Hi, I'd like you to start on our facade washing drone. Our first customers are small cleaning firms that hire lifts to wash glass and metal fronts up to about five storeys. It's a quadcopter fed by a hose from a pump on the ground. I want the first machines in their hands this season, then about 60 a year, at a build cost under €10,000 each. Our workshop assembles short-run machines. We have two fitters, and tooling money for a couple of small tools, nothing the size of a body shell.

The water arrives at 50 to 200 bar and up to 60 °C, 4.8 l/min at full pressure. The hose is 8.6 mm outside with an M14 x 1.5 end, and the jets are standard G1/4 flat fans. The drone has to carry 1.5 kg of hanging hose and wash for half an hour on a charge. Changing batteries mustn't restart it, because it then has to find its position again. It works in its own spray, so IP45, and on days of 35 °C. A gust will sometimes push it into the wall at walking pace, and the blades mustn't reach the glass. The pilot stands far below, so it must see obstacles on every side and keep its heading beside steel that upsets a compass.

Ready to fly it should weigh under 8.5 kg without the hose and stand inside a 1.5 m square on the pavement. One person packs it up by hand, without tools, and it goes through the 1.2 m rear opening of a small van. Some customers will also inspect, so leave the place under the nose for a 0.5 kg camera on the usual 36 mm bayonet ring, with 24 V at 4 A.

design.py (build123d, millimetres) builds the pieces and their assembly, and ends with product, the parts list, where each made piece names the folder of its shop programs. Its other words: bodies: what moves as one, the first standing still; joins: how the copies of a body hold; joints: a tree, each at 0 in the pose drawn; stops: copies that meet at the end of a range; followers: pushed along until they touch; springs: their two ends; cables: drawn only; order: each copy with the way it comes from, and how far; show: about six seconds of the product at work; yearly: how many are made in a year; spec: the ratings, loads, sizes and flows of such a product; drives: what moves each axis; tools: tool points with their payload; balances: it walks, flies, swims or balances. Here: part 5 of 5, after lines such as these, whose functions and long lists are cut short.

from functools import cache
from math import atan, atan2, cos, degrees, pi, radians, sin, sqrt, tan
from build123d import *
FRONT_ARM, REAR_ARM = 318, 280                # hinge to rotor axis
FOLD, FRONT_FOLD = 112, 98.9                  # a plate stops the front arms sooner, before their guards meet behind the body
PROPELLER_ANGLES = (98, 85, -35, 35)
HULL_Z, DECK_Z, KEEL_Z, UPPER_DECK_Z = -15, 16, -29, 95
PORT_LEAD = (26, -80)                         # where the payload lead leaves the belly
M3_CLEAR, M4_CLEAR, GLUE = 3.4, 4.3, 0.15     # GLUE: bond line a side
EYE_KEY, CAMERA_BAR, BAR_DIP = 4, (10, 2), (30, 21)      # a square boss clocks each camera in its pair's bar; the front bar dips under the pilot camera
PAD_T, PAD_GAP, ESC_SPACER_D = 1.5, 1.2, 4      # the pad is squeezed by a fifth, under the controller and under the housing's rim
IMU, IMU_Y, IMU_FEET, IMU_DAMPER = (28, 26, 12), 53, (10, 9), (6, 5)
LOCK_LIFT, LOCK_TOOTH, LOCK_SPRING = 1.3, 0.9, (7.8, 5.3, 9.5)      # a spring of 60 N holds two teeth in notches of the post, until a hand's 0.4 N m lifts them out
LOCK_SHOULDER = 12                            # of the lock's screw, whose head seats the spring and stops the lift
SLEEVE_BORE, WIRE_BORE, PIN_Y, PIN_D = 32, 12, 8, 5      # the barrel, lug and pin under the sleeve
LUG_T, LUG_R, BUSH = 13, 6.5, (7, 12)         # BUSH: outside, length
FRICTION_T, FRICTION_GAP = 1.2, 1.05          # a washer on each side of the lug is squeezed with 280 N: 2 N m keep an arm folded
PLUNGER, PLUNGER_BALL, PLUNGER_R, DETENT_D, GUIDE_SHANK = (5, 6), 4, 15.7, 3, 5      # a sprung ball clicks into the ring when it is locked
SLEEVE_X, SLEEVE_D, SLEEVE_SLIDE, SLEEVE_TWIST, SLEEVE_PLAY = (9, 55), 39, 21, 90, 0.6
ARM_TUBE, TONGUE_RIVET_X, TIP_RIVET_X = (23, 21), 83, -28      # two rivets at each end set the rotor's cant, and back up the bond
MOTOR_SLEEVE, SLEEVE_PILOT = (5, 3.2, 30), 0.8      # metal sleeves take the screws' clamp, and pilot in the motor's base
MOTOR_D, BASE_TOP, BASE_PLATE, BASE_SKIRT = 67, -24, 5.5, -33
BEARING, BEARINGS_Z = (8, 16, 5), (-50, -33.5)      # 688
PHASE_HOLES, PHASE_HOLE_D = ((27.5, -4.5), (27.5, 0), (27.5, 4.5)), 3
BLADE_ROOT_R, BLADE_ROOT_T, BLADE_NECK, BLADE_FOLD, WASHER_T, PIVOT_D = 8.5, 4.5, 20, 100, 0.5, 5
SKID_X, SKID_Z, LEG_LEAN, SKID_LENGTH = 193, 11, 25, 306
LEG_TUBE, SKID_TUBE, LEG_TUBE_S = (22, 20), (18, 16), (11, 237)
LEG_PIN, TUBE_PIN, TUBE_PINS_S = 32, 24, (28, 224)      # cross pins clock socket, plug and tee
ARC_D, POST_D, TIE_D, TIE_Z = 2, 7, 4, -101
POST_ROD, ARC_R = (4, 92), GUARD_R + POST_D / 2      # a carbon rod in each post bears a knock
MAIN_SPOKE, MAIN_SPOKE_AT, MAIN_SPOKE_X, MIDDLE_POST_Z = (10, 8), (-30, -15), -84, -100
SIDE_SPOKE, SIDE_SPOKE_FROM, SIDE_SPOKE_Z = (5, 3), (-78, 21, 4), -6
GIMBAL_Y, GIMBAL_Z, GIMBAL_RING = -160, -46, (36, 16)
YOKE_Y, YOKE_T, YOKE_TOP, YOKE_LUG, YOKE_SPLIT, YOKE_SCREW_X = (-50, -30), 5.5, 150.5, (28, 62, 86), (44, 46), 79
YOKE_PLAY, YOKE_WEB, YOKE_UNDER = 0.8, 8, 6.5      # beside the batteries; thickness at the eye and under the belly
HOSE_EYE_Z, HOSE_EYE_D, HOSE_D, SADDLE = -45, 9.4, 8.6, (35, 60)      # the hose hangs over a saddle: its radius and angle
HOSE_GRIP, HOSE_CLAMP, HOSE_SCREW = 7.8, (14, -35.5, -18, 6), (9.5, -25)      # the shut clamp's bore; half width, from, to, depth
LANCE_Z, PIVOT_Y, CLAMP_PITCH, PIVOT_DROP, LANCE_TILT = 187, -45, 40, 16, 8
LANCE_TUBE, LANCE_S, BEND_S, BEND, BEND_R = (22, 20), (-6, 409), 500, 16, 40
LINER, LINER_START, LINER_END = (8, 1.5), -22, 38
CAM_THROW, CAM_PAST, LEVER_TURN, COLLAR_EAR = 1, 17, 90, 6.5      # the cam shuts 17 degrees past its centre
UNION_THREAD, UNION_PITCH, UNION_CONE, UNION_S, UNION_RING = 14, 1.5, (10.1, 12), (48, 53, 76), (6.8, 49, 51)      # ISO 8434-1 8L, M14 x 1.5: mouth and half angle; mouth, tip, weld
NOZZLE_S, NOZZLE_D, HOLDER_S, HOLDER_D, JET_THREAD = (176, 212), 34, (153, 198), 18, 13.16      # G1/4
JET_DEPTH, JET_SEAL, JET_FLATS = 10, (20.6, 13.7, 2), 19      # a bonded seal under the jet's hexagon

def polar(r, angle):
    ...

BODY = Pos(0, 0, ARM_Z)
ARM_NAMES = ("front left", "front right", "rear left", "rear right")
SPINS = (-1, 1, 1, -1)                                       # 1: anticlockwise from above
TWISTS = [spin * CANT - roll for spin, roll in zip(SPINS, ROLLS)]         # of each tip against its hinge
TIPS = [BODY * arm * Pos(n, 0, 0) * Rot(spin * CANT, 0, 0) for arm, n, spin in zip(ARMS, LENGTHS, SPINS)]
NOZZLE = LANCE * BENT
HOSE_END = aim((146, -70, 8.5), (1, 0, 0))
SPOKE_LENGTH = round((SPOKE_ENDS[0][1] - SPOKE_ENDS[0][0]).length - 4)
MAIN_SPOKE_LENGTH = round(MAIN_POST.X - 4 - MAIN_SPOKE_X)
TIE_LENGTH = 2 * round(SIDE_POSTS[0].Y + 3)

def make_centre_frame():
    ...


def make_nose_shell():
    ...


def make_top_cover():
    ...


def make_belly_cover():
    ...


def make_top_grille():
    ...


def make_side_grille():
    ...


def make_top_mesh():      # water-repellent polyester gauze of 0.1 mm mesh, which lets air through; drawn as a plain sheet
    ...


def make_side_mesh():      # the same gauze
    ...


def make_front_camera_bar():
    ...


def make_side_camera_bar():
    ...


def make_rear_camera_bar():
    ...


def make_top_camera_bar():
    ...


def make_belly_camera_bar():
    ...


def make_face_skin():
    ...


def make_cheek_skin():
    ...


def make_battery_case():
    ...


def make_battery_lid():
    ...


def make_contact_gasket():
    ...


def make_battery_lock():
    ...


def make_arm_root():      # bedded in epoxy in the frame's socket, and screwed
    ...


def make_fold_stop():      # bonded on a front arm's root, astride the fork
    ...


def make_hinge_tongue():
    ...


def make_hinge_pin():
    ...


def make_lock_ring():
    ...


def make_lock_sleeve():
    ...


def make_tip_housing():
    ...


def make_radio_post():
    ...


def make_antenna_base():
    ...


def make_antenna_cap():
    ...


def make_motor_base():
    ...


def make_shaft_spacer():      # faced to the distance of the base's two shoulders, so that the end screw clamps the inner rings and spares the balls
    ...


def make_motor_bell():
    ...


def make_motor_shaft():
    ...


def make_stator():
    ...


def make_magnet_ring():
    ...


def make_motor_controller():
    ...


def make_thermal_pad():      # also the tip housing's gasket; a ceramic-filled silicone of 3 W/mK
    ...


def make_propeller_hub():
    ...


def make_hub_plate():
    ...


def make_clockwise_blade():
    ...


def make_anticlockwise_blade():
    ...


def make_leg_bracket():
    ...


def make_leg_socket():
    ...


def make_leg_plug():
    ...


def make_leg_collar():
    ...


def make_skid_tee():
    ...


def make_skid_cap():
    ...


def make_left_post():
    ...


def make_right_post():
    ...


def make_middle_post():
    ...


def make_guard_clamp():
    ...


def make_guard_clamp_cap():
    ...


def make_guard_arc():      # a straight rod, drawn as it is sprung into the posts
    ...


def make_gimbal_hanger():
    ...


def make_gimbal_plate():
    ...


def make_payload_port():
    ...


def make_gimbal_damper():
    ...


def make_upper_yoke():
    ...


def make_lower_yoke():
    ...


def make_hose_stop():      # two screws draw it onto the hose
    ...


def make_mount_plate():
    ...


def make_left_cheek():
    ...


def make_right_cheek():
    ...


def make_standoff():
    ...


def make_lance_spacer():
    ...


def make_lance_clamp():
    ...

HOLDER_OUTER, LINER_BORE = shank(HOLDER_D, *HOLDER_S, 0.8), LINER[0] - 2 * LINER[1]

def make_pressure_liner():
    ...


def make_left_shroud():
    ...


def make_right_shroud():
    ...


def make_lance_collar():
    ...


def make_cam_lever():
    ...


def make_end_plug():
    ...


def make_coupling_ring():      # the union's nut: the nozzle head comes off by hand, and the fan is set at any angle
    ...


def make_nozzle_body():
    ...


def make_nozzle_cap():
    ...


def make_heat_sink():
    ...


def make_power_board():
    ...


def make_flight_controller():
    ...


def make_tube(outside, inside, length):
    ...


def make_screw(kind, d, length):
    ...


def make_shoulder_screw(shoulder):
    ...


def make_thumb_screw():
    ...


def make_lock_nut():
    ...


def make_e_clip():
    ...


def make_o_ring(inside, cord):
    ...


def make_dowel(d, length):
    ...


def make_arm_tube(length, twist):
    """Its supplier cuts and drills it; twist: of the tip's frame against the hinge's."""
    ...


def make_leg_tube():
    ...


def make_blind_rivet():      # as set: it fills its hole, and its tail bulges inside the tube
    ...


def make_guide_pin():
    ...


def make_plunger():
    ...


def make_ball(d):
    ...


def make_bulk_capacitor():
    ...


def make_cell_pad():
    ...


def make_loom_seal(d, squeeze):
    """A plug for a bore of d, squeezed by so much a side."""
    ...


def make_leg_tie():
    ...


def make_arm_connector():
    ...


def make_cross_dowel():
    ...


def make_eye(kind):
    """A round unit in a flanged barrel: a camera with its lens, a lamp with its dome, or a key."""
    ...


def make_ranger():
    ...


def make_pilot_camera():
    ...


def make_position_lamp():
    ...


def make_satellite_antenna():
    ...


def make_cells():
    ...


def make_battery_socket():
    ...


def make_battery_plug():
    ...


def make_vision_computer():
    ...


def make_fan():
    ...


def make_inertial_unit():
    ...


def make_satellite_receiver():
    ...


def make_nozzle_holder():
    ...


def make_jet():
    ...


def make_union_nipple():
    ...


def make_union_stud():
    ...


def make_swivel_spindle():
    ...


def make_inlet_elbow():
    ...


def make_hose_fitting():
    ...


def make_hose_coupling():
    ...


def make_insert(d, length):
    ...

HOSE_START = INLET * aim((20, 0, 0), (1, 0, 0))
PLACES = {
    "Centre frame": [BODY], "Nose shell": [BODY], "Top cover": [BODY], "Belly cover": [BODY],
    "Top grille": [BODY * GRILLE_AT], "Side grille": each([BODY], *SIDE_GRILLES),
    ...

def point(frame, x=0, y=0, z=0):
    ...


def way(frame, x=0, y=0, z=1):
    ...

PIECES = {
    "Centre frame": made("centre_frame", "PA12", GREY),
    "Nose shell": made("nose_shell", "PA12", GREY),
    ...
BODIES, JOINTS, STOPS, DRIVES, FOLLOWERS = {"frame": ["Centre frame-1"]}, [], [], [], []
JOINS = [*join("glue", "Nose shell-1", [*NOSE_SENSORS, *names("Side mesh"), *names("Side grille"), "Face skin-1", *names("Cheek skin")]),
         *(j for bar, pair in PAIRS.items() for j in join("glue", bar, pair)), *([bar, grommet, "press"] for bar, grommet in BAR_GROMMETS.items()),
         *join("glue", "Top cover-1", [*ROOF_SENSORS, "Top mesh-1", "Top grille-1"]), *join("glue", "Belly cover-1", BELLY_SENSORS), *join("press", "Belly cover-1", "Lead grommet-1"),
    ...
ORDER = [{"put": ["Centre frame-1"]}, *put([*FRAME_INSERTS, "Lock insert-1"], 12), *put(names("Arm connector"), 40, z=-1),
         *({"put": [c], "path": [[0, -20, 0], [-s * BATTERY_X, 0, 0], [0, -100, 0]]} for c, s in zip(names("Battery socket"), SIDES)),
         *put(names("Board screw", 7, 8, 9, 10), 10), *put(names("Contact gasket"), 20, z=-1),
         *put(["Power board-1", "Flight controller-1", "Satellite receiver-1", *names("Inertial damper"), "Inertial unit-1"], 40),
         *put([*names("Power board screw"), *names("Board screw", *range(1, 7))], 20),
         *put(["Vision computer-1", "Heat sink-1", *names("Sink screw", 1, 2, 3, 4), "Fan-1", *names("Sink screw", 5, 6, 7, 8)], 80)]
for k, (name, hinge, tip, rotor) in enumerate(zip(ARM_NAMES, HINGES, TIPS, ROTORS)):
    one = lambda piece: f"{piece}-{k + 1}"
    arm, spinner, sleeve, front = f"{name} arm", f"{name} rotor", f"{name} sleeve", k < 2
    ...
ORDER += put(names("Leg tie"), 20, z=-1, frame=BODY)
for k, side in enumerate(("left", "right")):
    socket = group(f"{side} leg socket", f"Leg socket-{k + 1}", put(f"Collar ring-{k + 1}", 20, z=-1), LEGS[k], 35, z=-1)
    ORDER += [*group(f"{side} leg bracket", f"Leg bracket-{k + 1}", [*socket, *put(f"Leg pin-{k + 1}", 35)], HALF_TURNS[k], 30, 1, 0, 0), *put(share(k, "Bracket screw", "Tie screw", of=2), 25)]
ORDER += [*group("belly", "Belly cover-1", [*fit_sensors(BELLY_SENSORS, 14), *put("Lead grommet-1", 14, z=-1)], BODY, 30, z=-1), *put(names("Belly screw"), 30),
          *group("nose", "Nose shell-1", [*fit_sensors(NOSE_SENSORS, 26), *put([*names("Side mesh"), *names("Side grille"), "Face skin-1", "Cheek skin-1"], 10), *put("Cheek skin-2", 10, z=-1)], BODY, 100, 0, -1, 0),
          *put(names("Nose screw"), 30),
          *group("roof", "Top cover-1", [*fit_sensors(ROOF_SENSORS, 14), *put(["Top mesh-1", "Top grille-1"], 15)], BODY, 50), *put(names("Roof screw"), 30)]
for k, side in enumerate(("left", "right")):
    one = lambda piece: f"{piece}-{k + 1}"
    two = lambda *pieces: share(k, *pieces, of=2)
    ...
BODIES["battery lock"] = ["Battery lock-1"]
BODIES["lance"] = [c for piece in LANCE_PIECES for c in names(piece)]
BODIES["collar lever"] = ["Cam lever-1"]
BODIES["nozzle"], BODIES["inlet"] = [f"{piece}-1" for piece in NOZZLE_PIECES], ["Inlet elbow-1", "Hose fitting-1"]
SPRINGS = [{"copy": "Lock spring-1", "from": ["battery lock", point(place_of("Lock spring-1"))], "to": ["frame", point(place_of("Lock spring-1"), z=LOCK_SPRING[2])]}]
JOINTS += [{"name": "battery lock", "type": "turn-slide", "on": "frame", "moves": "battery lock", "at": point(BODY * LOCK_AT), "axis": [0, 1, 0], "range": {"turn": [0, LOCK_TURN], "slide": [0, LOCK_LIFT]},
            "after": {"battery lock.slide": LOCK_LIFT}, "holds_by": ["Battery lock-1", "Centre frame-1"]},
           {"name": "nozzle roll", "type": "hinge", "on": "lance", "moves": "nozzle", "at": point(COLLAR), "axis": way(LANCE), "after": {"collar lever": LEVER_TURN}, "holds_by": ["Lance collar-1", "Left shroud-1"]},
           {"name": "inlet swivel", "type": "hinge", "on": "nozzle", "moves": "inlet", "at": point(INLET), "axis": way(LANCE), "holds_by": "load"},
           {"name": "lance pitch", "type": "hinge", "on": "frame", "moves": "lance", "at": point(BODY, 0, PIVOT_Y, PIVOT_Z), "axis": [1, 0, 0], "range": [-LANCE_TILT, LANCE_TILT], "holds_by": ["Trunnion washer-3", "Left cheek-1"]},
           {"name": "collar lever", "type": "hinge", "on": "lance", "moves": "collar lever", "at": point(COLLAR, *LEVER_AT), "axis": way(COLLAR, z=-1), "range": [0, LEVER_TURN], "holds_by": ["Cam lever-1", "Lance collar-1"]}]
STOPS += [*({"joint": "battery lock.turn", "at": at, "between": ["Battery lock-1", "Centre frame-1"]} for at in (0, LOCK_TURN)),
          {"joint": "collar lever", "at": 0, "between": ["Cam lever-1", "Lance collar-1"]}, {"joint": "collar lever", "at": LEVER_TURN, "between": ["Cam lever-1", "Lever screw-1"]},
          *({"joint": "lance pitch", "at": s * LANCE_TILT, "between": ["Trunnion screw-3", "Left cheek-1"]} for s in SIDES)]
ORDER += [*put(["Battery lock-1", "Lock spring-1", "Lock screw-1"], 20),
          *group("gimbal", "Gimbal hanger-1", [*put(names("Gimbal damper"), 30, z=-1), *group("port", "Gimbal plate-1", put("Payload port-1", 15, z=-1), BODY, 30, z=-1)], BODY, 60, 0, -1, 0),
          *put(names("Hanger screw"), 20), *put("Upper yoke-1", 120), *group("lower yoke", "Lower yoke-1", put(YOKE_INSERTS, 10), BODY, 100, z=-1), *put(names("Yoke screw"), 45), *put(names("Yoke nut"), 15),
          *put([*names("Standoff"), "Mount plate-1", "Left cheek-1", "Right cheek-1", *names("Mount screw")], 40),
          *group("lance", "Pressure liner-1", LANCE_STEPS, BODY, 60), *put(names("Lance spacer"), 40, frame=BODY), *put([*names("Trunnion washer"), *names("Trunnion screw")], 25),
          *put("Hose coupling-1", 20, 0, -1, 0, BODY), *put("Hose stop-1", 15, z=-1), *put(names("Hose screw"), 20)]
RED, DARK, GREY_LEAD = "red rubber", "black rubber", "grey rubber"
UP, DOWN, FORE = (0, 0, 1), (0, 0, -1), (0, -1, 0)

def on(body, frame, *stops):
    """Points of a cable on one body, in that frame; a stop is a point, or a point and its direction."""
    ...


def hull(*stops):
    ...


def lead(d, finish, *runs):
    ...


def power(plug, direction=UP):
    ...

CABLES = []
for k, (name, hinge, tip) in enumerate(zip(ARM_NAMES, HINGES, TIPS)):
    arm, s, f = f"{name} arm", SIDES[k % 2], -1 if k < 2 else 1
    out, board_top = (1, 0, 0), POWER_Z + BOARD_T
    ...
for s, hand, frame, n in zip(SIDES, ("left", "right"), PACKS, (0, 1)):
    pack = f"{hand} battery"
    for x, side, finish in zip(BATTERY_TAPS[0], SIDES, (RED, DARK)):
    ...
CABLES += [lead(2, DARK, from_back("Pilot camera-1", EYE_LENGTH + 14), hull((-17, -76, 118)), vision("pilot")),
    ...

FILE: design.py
           lead(4, DARK, power("payload", DOWN), hull((24, -16, -19), (25, -34, -19), (26, -52, -11), (26, -69, -8), ((*PORT_LEAD, KEEL_Z + 7), DOWN), ((*PORT_LEAD, KEEL_Z - 3), DOWN), (44, -98, -72), (42, -104, -94), (26, -106, -94),
                                                  (12, -110, -64), (3, -122, -42), ((0, GIMBAL_Y + 18, GIMBAL_Z + 9), FORE), ((0, GIMBAL_Y + 9, GIMBAL_Z + 9), FORE), (0, GIMBAL_Y + 2, GIMBAL_Z + 5))),
           # the pressure hose: 4 mm bore, rated 315 bar at 100 C; the yoke's clamp takes the hanging weight off the lance, and the coupling is crimped on once the hose is through the eye
           lead(HOSE_D, DARK, on("inlet", HOSE_START, ((0, 0, 22), UP)),
                hull((66, 40, 145), (83, 40, 110), (89, 40, 64), (89, 40, 20), (80, 38, -18), (56, 32, -41), (22, 20, -47), ((0, HOSE_CLAMP[2] + 2, HOSE_EYE_Z), FORE),
                     *(((0, (sum(YOKE_Y) - YOKE_WEB) / 2 - v, HOSE_EYE_Z - SADDLE[0] + u), (0, -u, -v)) for u, v in (polar(SADDLE[0], SADDLE[1] * n / 2) for n in range(3))),
                     (10, -82, -88), (31, -79, -122), (56, -72, -169), (87, -70, -212), (117, -70, -243)), on("frame", HOSE_END, ((0, 0, 0), UP)))]

RUN_OUT = {f"{name} rotor": spin * 1440 + 90 - angle for name, spin, angle in zip(ARM_NAMES, SPINS, PROPELLER_ANGLES)}
SHOW = [{"move": {"lance pitch": LANCE_TILT, "collar lever": LEVER_TURN}, "seconds": 0.5}, {"move": {"nozzle roll": 90, "inlet swivel": -90}, "seconds": 0.5}, {"move": {"collar lever": 0}, "seconds": 0.2},
        {"light": True, "seconds": 0.2}, {"move": RUN_OUT, "seconds": 3, "steady": True},
        {"move": {**{f"{name} sleeve.turn": SLEEVE_TWIST for name in ARM_NAMES}, **{f"{name} blade {n}": a for name in ARM_NAMES for n, a in ((1, -80), (2, 80))}, "lance pitch": 0}, "seconds": 0.7},
        {"move": {f"{name} sleeve.slide": SLEEVE_SLIDE for name in ARM_NAMES}, "seconds": 0.3},
        {"move": {f"{name} fold": FOLD for name in ARM_NAMES[2:]}, "seconds": 1}, {"move": {f"{name} fold": 60 for name in ARM_NAMES[:2]}, "seconds": 0.8}]

if __name__ == "__main__":
    assembly = Compound(children=[
        *[at * make_centre_frame() for at in PLACES["Centre frame"]],  # Centre frame
        *[at * make_nose_shell() for at in PLACES["Nose shell"]],  # Nose shell
        *[at * make_top_cover() for at in PLACES["Top cover"]],  # Top cover
        *[at * make_belly_cover() for at in PLACES["Belly cover"]],  # Belly cover
        *[at * make_top_grille() for at in PLACES["Top grille"]],  # Top grille
        *[at * make_side_grille() for at in PLACES["Side grille"]],  # Side grille
        *[at * make_top_mesh() for at in PLACES["Top mesh"]],  # Top mesh
        *[at * make_side_mesh() for at in PLACES["Side mesh"]],  # Side mesh
        *[at * make_front_camera_bar() for at in PLACES["Front camera bar"]],  # Front camera bar
        *[at * make_side_camera_bar() for at in PLACES["Side camera bar"]],  # Side camera bar

        *[at * make_rear_camera_bar() for at in PLACES["Rear camera bar"]],  # Rear camera bar
        *[at * make_top_camera_bar() for at in PLACES["Top camera bar"]],  # Top camera bar
        *[at * make_belly_camera_bar() for at in PLACES["Belly camera bar"]],  # Belly camera bar
        *[at * make_tube(4.3, 2.6, CAMERA_BAR[1] + 1.4) for at in PLACES["Bar grommet"]],  # Bar grommet
        *[at * make_face_skin() for at in PLACES["Face skin"]],  # Face skin
        *[at * make_cheek_skin() for at in PLACES["Cheek skin"]],  # Cheek skin
        *[at * make_screw("TAPPING", 2.9, 13) for at in PLACES["Nose screw"]],  # Nose screw
        *[at * make_screw("TAPPING", 2.9, 9.5) for at in PLACES["Roof screw"]],  # Roof screw
        *[at * make_screw("TAPPING", 2.9, 9.5) for at in PLACES["Belly screw"]],  # Belly screw
        *[at * make_eye("camera") for at in PLACES["Stereo camera"]],  # Stereo camera
        *[at * make_ranger() for at in PLACES["Infrared ranger"]],  # Infrared ranger
        *[at * make_pilot_camera() for at in PLACES["Pilot camera"]],  # Pilot camera
        *[at * make_eye("key") for at in PLACES["Power key"]],  # Power key
        *[at * make_eye("lamp") for at in PLACES["Beacon"]],  # Beacon
        *[at * make_eye("lamp") for at in PLACES["Auxiliary lamp"]],  # Auxiliary lamp
        *[at * make_power_board() for at in PLACES["Power board"]],  # Power board
        *[at * make_screw("TAPPING", 2.9, 9.5) for at in PLACES["Power board screw"]],  # Power board screw
        *[at * make_flight_controller() for at in PLACES["Flight controller"]],  # Flight controller
        *[at * make_screw("TAPPING", 2.2, 6.5) for at in PLACES["Board screw"]],  # Board screw
        *[at * make_inertial_unit() for at in PLACES["Inertial unit"]],  # Inertial unit
        *[at * make_tube(IMU_DAMPER[0], 0, IMU_DAMPER[1]) for at in PLACES["Inertial damper"]],  # Inertial damper
        *[at * make_satellite_receiver() for at in PLACES["Satellite receiver"]],  # Satellite receiver
        *[at * make_vision_computer() for at in PLACES["Vision computer"]],  # Vision computer
        *[at * make_heat_sink() for at in PLACES["Heat sink"]],  # Heat sink
        *[at * make_fan() for at in PLACES["Fan"]],  # Fan
        *[at * make_screw("ISO7380", 3, 16) for at in PLACES["Sink screw"]],  # Sink screw
        *[at * make_insert(3, 5) for at in PLACES["Insert"]],  # Insert
        *[at * make_battery_socket() for at in PLACES["Battery socket"]],  # Battery socket
        *[at * make_contact_gasket() for at in PLACES["Contact gasket"]],  # Contact gasket
        *[at * make_cell_pad() for at in PLACES["Cell pad"]],  # Cell pad
        *[at * make_battery_case() for at in PLACES["Battery case"]],  # Battery case
        *[at * make_battery_lid() for at in PLACES["Battery lid"]],  # Battery lid
        *[at * make_cells() for at in PLACES["Cells"]],  # Cells
        *[at * make_battery_plug() for at in PLACES["Battery plug"]],  # Battery plug
        *[at * make_battery_lock() for at in PLACES["Battery lock"]],  # Battery lock
        *[at * make_insert(4, 6) for at in PLACES["Lock insert"]],  # Lock insert
        *[at * make_tube(*LOCK_SPRING) for at in PLACES["Lock spring"]],  # Lock spring
        *[at * make_shoulder_screw(LOCK_SHOULDER) for at in PLACES["Lock screw"]],  # Lock screw
        *[at * make_arm_root() for at in PLACES["Arm root"]],  # Arm root
        *[at * make_fold_stop() for at in PLACES["Fold stop"]],  # Fold stop
        *[at * make_screw("ISO7380", 3, 10) for at in PLACES["Root screw"]],  # Root screw
        *[at * make_hinge_pin() for at in PLACES["Hinge pin"]],  # Hinge pin
        *[at * make_e_clip() for at in PLACES["Pin clip"]],  # Pin clip
        *[at * make_hinge_tongue() for at in PLACES["Hinge tongue"]],  # Hinge tongue
        *[at * make_tube(BUSH[0], PIN_D + 0.02, BUSH[1]) for at in PLACES["Hinge bush"]],  # Hinge bush
        *[at * make_tube(2 * LUG_R, PIN_D + 0.3, FRICTION_T) for at in PLACES["Friction washer"]],  # Friction washer
        *[at * make_guide_pin() for at in PLACES["Guide pin"]],  # Guide pin
        *[at * make_plunger() for at in PLACES["Plunger"]],  # Plunger
        *[at * make_ball(PLUNGER_BALL) for at in PLACES["Plunger ball"]],  # Plunger ball
        *[at * make_blind_rivet() for at in PLACES["Arm rivet"]],  # Arm rivet
        *[at * make_o_ring(25.5, 2) for at in PLACES["Sleeve ring"]],  # Sleeve ring
        *[at * make_lock_ring() for at in PLACES["Lock ring"]],  # Lock ring
        *[at * make_lock_sleeve() for at in PLACES["Lock sleeve"]],  # Lock sleeve
        *[at * make_loom_seal(WIRE_BORE, 0.45) for at in PLACES["Root seal"]],  # Root seal
        *[at * make_loom_seal(ARM_TUBE[1], 0.85) for at in PLACES["Tube seal"]],  # Tube seal
        *[at * make_arm_connector() for at in PLACES["Arm connector"]],  # Arm connector
        *[at * make_tube(5.2, 4, 7) for at in PLACES["Lead grommet"]],  # Lead grommet
        *[at * make_tube(WIRE_BORE + 0.1, WIRE_BORE - 1, 6) for at in PLACES["Cable sleeve"]],  # Cable sleeve
        *[at * make_arm_tube(FRONT_ARM, TWISTS[0]) for at in PLACES["Front left arm tube"]],  # Front left arm tube
        *[at * make_arm_tube(FRONT_ARM, TWISTS[1]) for at in PLACES["Front right arm tube"]],  # Front right arm tube
        *[at * make_arm_tube(REAR_ARM, TWISTS[2]) for at in PLACES["Rear left arm tube"]],  # Rear left arm tube
        *[at * make_arm_tube(REAR_ARM, TWISTS[3]) for at in PLACES["Rear right arm tube"]],  # Rear right arm tube
        *[at * make_tube(*MOTOR_SLEEVE) for at in PLACES["Motor sleeve"]],  # Motor sleeve
        *[at * make_tube(6, MOTOR_SLEEVE[1], WASHER_T) for at in PLACES["Motor washer"]],  # Motor washer
        *[at * make_bulk_capacitor() for at in PLACES["Bulk capacitor"]],  # Bulk capacitor
        *[at * make_screw("TAPPING", 2.2, 9.5) for at in PLACES["Antenna screw"]],  # Antenna screw
        *[at * make_o_ring(22.5, 2) for at in PLACES["Antenna ring"]],  # Antenna ring
        *[at * make_tip_housing() for at in PLACES["Tip housing"]],  # Tip housing
        *[at * make_position_lamp() for at in PLACES["Position lamp"]],  # Position lamp
        *[at * make_radio_post() for at in PLACES["Radio post"]],  # Radio post
        *[at * make_tube(6, 0, 55) for at in PLACES["Radio dipole"]],  # Radio dipole
        *[at * make_antenna_base() for at in PLACES["Antenna base"]],  # Antenna base
        *[at * make_antenna_cap() for at in PLACES["Antenna cap"]],  # Antenna cap
        *[at * make_satellite_antenna() for at in PLACES["Satellite antenna"]],  # Satellite antenna
        *[at * make_motor_base() for at in PLACES["Motor base"]],  # Motor base
        *[at * make_screw("ISO4762", 3, 35) for at in PLACES["Motor screw"]],  # Motor screw
        *[at * make_stator() for at in PLACES["Stator"]],  # Stator
        *[at * make_shaft_spacer() for at in PLACES["Shaft spacer"]],  # Shaft spacer
        *[at * make_tube(BEARING[1], 11, BEARING[2]) for at in PLACES["Bearing outer ring"]],  # Bearing outer ring
        *[at * make_tube(10.6, BEARING[0], BEARING[2]) for at in PLACES["Bearing inner ring"]],  # Bearing inner ring
        *[at * make_thermal_pad() for at in PLACES["Thermal pad"]],  # Thermal pad
        *[at * make_tube(ESC_SPACER_D, 2.2, PAD_GAP) for at in PLACES["Controller spacer"]],  # Controller spacer
        *[at * make_motor_controller() for at in PLACES["Motor controller"]],  # Motor controller
        *[at * make_tube(PHASE_HOLE_D + 0.1, 1.8, BASE_PLATE + 2) for at in PLACES["Lead sleeve"]],  # Lead sleeve
        *[at * make_screw("ISO4762", 2, 6) for at in PLACES["Controller screw"]],  # Controller screw
        *[at * make_motor_bell() for at in PLACES["Motor bell"]],  # Motor bell
        *[at * make_magnet_ring() for at in PLACES["Magnet ring"]],  # Magnet ring
        *[at * make_motor_shaft() for at in PLACES["Motor shaft"]],  # Motor shaft
        *[at * make_tube(10, 5.3, 1) for at in PLACES["Shaft washer"]],  # Shaft washer
        *[at * make_screw("ISO7380", 5, 8) for at in PLACES["Shaft screw"]],  # Shaft screw
        *[at * make_propeller_hub() for at in PLACES["Propeller hub"]],  # Propeller hub
        *[at * make_hub_plate() for at in PLACES["Hub plate"]],  # Hub plate
        *[at * make_screw("ISO7380", 3, 16) for at in PLACES["Hub screw"]],  # Hub screw
        *[at * make_shoulder_screw(8) for at in PLACES["Pivot screw"]],  # Pivot screw
        *[at * make_tube(12, PIVOT_D + 0.2, WASHER_T) for at in PLACES["Thrust washer"]],  # Thrust washer
        *[at * make_tube(10, 5.3, WASHER_T) for at in PLACES["Wave washer"]],  # Wave washer
        *[at * make_clockwise_blade() for at in PLACES["Clockwise blade"]],  # Clockwise blade
        *[at * make_anticlockwise_blade() for at in PLACES["Anticlockwise blade"]],  # Anticlockwise blade
        *[at * make_leg_bracket() for at in PLACES["Leg bracket"]],  # Leg bracket
        *[at * make_screw("ISO7380", 3, 10) for at in PLACES["Bracket screw"]],  # Bracket screw
        *[at * make_screw("ISO7380", 3, 20) for at in PLACES["Tie screw"]],  # Tie screw
        *[at * make_leg_tie() for at in PLACES["Leg tie"]],  # Leg tie
        *[at * make_o_ring(26, 2) for at in PLACES["Collar ring"]],  # Collar ring
        *[at * make_leg_socket() for at in PLACES["Leg socket"]],  # Leg socket
        *[at * make_dowel(3, LEG_PIN) for at in PLACES["Leg pin"]],  # Leg pin
        *[at * make_dowel(3, TUBE_PIN) for at in PLACES["Tube pin"]],  # Tube pin
        *[at * make_leg_plug() for at in PLACES["Leg plug"]],  # Leg plug
        *[at * make_leg_collar() for at in PLACES["Leg collar"]],  # Leg collar
        *[at * make_leg_tube() for at in PLACES["Leg tube"]],  # Leg tube
        *[at * make_skid_tee() for at in PLACES["Skid tee"]],  # Skid tee
        *[at * make_tube(*SKID_TUBE, SKID_LENGTH) for at in PLACES["Skid tube"]],  # Skid tube
        *[at * make_skid_cap() for at in PLACES["Skid cap"]],  # Skid cap
        *[at * make_guard_clamp() for at in PLACES["Guard clamp"]],  # Guard clamp
        *[at * make_guard_clamp_cap() for at in PLACES["Guard clamp cap"]],  # Guard clamp cap
        *[at * make_screw("ISO4762", 3, 16) for at in PLACES["Guard screw"]],  # Guard screw
        *[at * make_thumb_screw() for at in PLACES["Thumb screw"]],  # Thumb screw
        *[at * make_tube(*MAIN_SPOKE, MAIN_SPOKE_LENGTH) for at in PLACES["Main spoke"]],  # Main spoke
        *[at * make_tube(*SIDE_SPOKE, SPOKE_LENGTH) for at in PLACES["Side spoke"]],  # Side spoke
        *[at * make_middle_post() for at in PLACES["Middle post"]],  # Middle post
        *[at * make_left_post() for at in PLACES["Left post"]],  # Left post
        *[at * make_right_post() for at in PLACES["Right post"]],  # Right post
        *[at * make_tube(POST_ROD[0], 0, POST_ROD[1]) for at in PLACES["Post rod"]],  # Post rod
        *[at * make_tube(TIE_D, 2, TIE_LENGTH) for at in PLACES["Guard tie"]],  # Guard tie
        *[at * make_guard_arc() for at in PLACES["Guard arc"]],  # Guard arc
        *[at * make_gimbal_hanger() for at in PLACES["Gimbal hanger"]],  # Gimbal hanger
        *[at * make_gimbal_plate() for at in PLACES["Gimbal plate"]],  # Gimbal plate
        *[at * make_gimbal_damper() for at in PLACES["Gimbal damper"]],  # Gimbal damper
        *[at * make_payload_port() for at in PLACES["Payload port"]],  # Payload port
        *[at * make_screw("ISO7380", 3, 10) for at in PLACES["Hanger screw"]],  # Hanger screw
        *[at * make_upper_yoke() for at in PLACES["Upper yoke"]],  # Upper yoke
        *[at * make_lower_yoke() for at in PLACES["Lower yoke"]],  # Lower yoke
        *[at * make_screw("ISO4762", 4, 40) for at in PLACES["Yoke screw"]],  # Yoke screw
        *[at * make_lock_nut() for at in PLACES["Yoke nut"]],  # Yoke nut
        *[at * make_standoff() for at in PLACES["Standoff"]],  # Standoff
        *[at * make_mount_plate() for at in PLACES["Mount plate"]],  # Mount plate
        *[at * make_left_cheek() for at in PLACES["Left cheek"]],  # Left cheek
        *[at * make_right_cheek() for at in PLACES["Right cheek"]],  # Right cheek
        *[at * make_screw("ISO4762", 3, 25) for at in PLACES["Mount screw"]],  # Mount screw
        *[at * make_lance_clamp() for at in PLACES["Lance clamp"]],  # Lance clamp
        *[at * make_screw("ISO4762", 3, 12) for at in PLACES["Pinch screw"]],  # Pinch screw
        *[at * make_lance_spacer() for at in PLACES["Lance spacer"]],  # Lance spacer
        *[at * make_screw("ISO7380", 4, 20) for at in PLACES["Trunnion screw"]],  # Trunnion screw
        *[at * make_tube(9, M4_CLEAR, WASHER_T) for at in PLACES["Trunnion washer"]],  # Trunnion washer
        *[at * make_tube(*LANCE_TUBE, LANCE_S[1] - LANCE_S[0]) for at in PLACES["Lance tube"]],  # Lance tube
        *[at * make_end_plug() for at in PLACES["End plug"]],  # End plug
        *[at * make_pressure_liner() for at in PLACES["Pressure liner"]],  # Pressure liner
        *[at * make_left_shroud() for at in PLACES["Left shroud"]],  # Left shroud
        *[at * make_right_shroud() for at in PLACES["Right shroud"]],  # Right shroud
        *[at * make_lance_collar() for at in PLACES["Lance collar"]],  # Lance collar
        *[at * make_cam_lever() for at in PLACES["Cam lever"]],  # Cam lever
        *[at * make_cross_dowel() for at in PLACES["Cross dowel"]],  # Cross dowel
        *[at * make_screw("ISO4762", 3, 25) for at in PLACES["Lever screw"]],  # Lever screw
        *[at * make_coupling_ring() for at in PLACES["Coupling ring"]],  # Coupling ring
        *[at * make_union_nipple() for at in PLACES["Union nipple"]],  # Union nipple
        *[at * make_o_ring(UNION_RING[0], 1.5) for at in PLACES["Union ring"]],  # Union ring
        *[at * make_union_stud() for at in PLACES["Union stud"]],  # Union stud
        *[at * make_tube(LINER[0], LINER_BORE, HOLDER_S[0] - UNION_S[2]) for at in PLACES["Nozzle pipe"]],  # Nozzle pipe
        *[at * make_nozzle_body() for at in PLACES["Nozzle body"]],  # Nozzle body
        *[at * make_nozzle_cap() for at in PLACES["Nozzle cap"]],  # Nozzle cap
        *[at * make_nozzle_holder() for at in PLACES["Nozzle holder"]],  # Nozzle holder
        *[at * make_tube(*JET_SEAL) for at in PLACES["Jet seal"]],  # Jet seal
        *[at * make_jet() for at in PLACES["Jet"]],  # Jet
        *[at * make_hose_stop() for at in PLACES["Hose stop"]],  # Hose stop
        *[at * make_screw("ISO4762", 3, 16) for at in PLACES["Hose screw"]],  # Hose screw
        *[at * make_swivel_spindle() for at in PLACES["Swivel spindle"]],  # Swivel spindle
        *[at * make_inlet_elbow() for at in PLACES["Inlet elbow"]],  # Inlet elbow
        *[at * make_hose_fitting() for at in PLACES["Hose fitting"]],  # Hose fitting
        *[at * make_hose_coupling() for at in PLACES["Hose coupling"]],  # Hose coupling
    ])

product = {
    "name": "Facade washing quadcopter",
    "yearly": 60,
    "pieces": PIECES, "bodies": BODIES, "joins": JOINS, "joints": JOINTS, "stops": STOPS, "followers": FOLLOWERS, "springs": SPRINGS, "drives": DRIVES, "cables": CABLES, "order": ORDER,
    "balances": True,      # it flies
    "tools": [{"on": "Jet-1", "at": point(NOZZLE, z=NOZZLE_S[1] - 6), "payload_kg": 0}, {"on": "Lower yoke-1", "at": point(BODY, 0, sum(YOKE_Y) / 2, HOSE_EYE_Z), "payload_kg": 1.5}],
    "show": SHOW,
    "spec": {"grams": 7890,      # 6730 for the aircraft with batteries, and an estimate of 1160 for lance and guards
             "volts": 44.4, "watts": 1090, "run_hours": 0.48,      # to empty
             "ip": 45,      # the arms are sealed; the body has mesh, a gutter and baffles at its vents, slit drains, a kerb round its hatch, and varnished boards
             "mates": [["Inlet elbow-1", "M14x1.5"], ["Nozzle holder-1", "G1/4"]],
             "flows": [{"of": "water", "bar": 200, "in": point(HOSE_START, z=20), "out": point(NOZZLE, z=HOLDER_S[1] + 2), "bore": 3.5}],
             "loads": [{"on": "Jet-1", "newtons": 70, "way": way(NOZZLE, z=-1), "at": point(NOZZLE, z=HOLDER_S[1])},      # the mount's proof load, four times the jet's push
                       {"on": "Lower yoke-1", "newtons": 15, "way": [0, 0, -1], "at": point(BODY, 0, sum(YOKE_Y) / 2, HOSE_EYE_Z - 8)},
                       {"on": "Centre frame-1", "newtons": 190, "way": [0, 0, -1], "at": point(BODY, z=DECK_Z)},
                       *({"on": f"Motor base-{k + 1}", "newtons": 40, "way": way(tip), "at": point(tip, z=BASE_TOP)} for k, tip in enumerate(TIPS)),
                       {"in": "Pressure liner-1", "bar": 200}]},
}
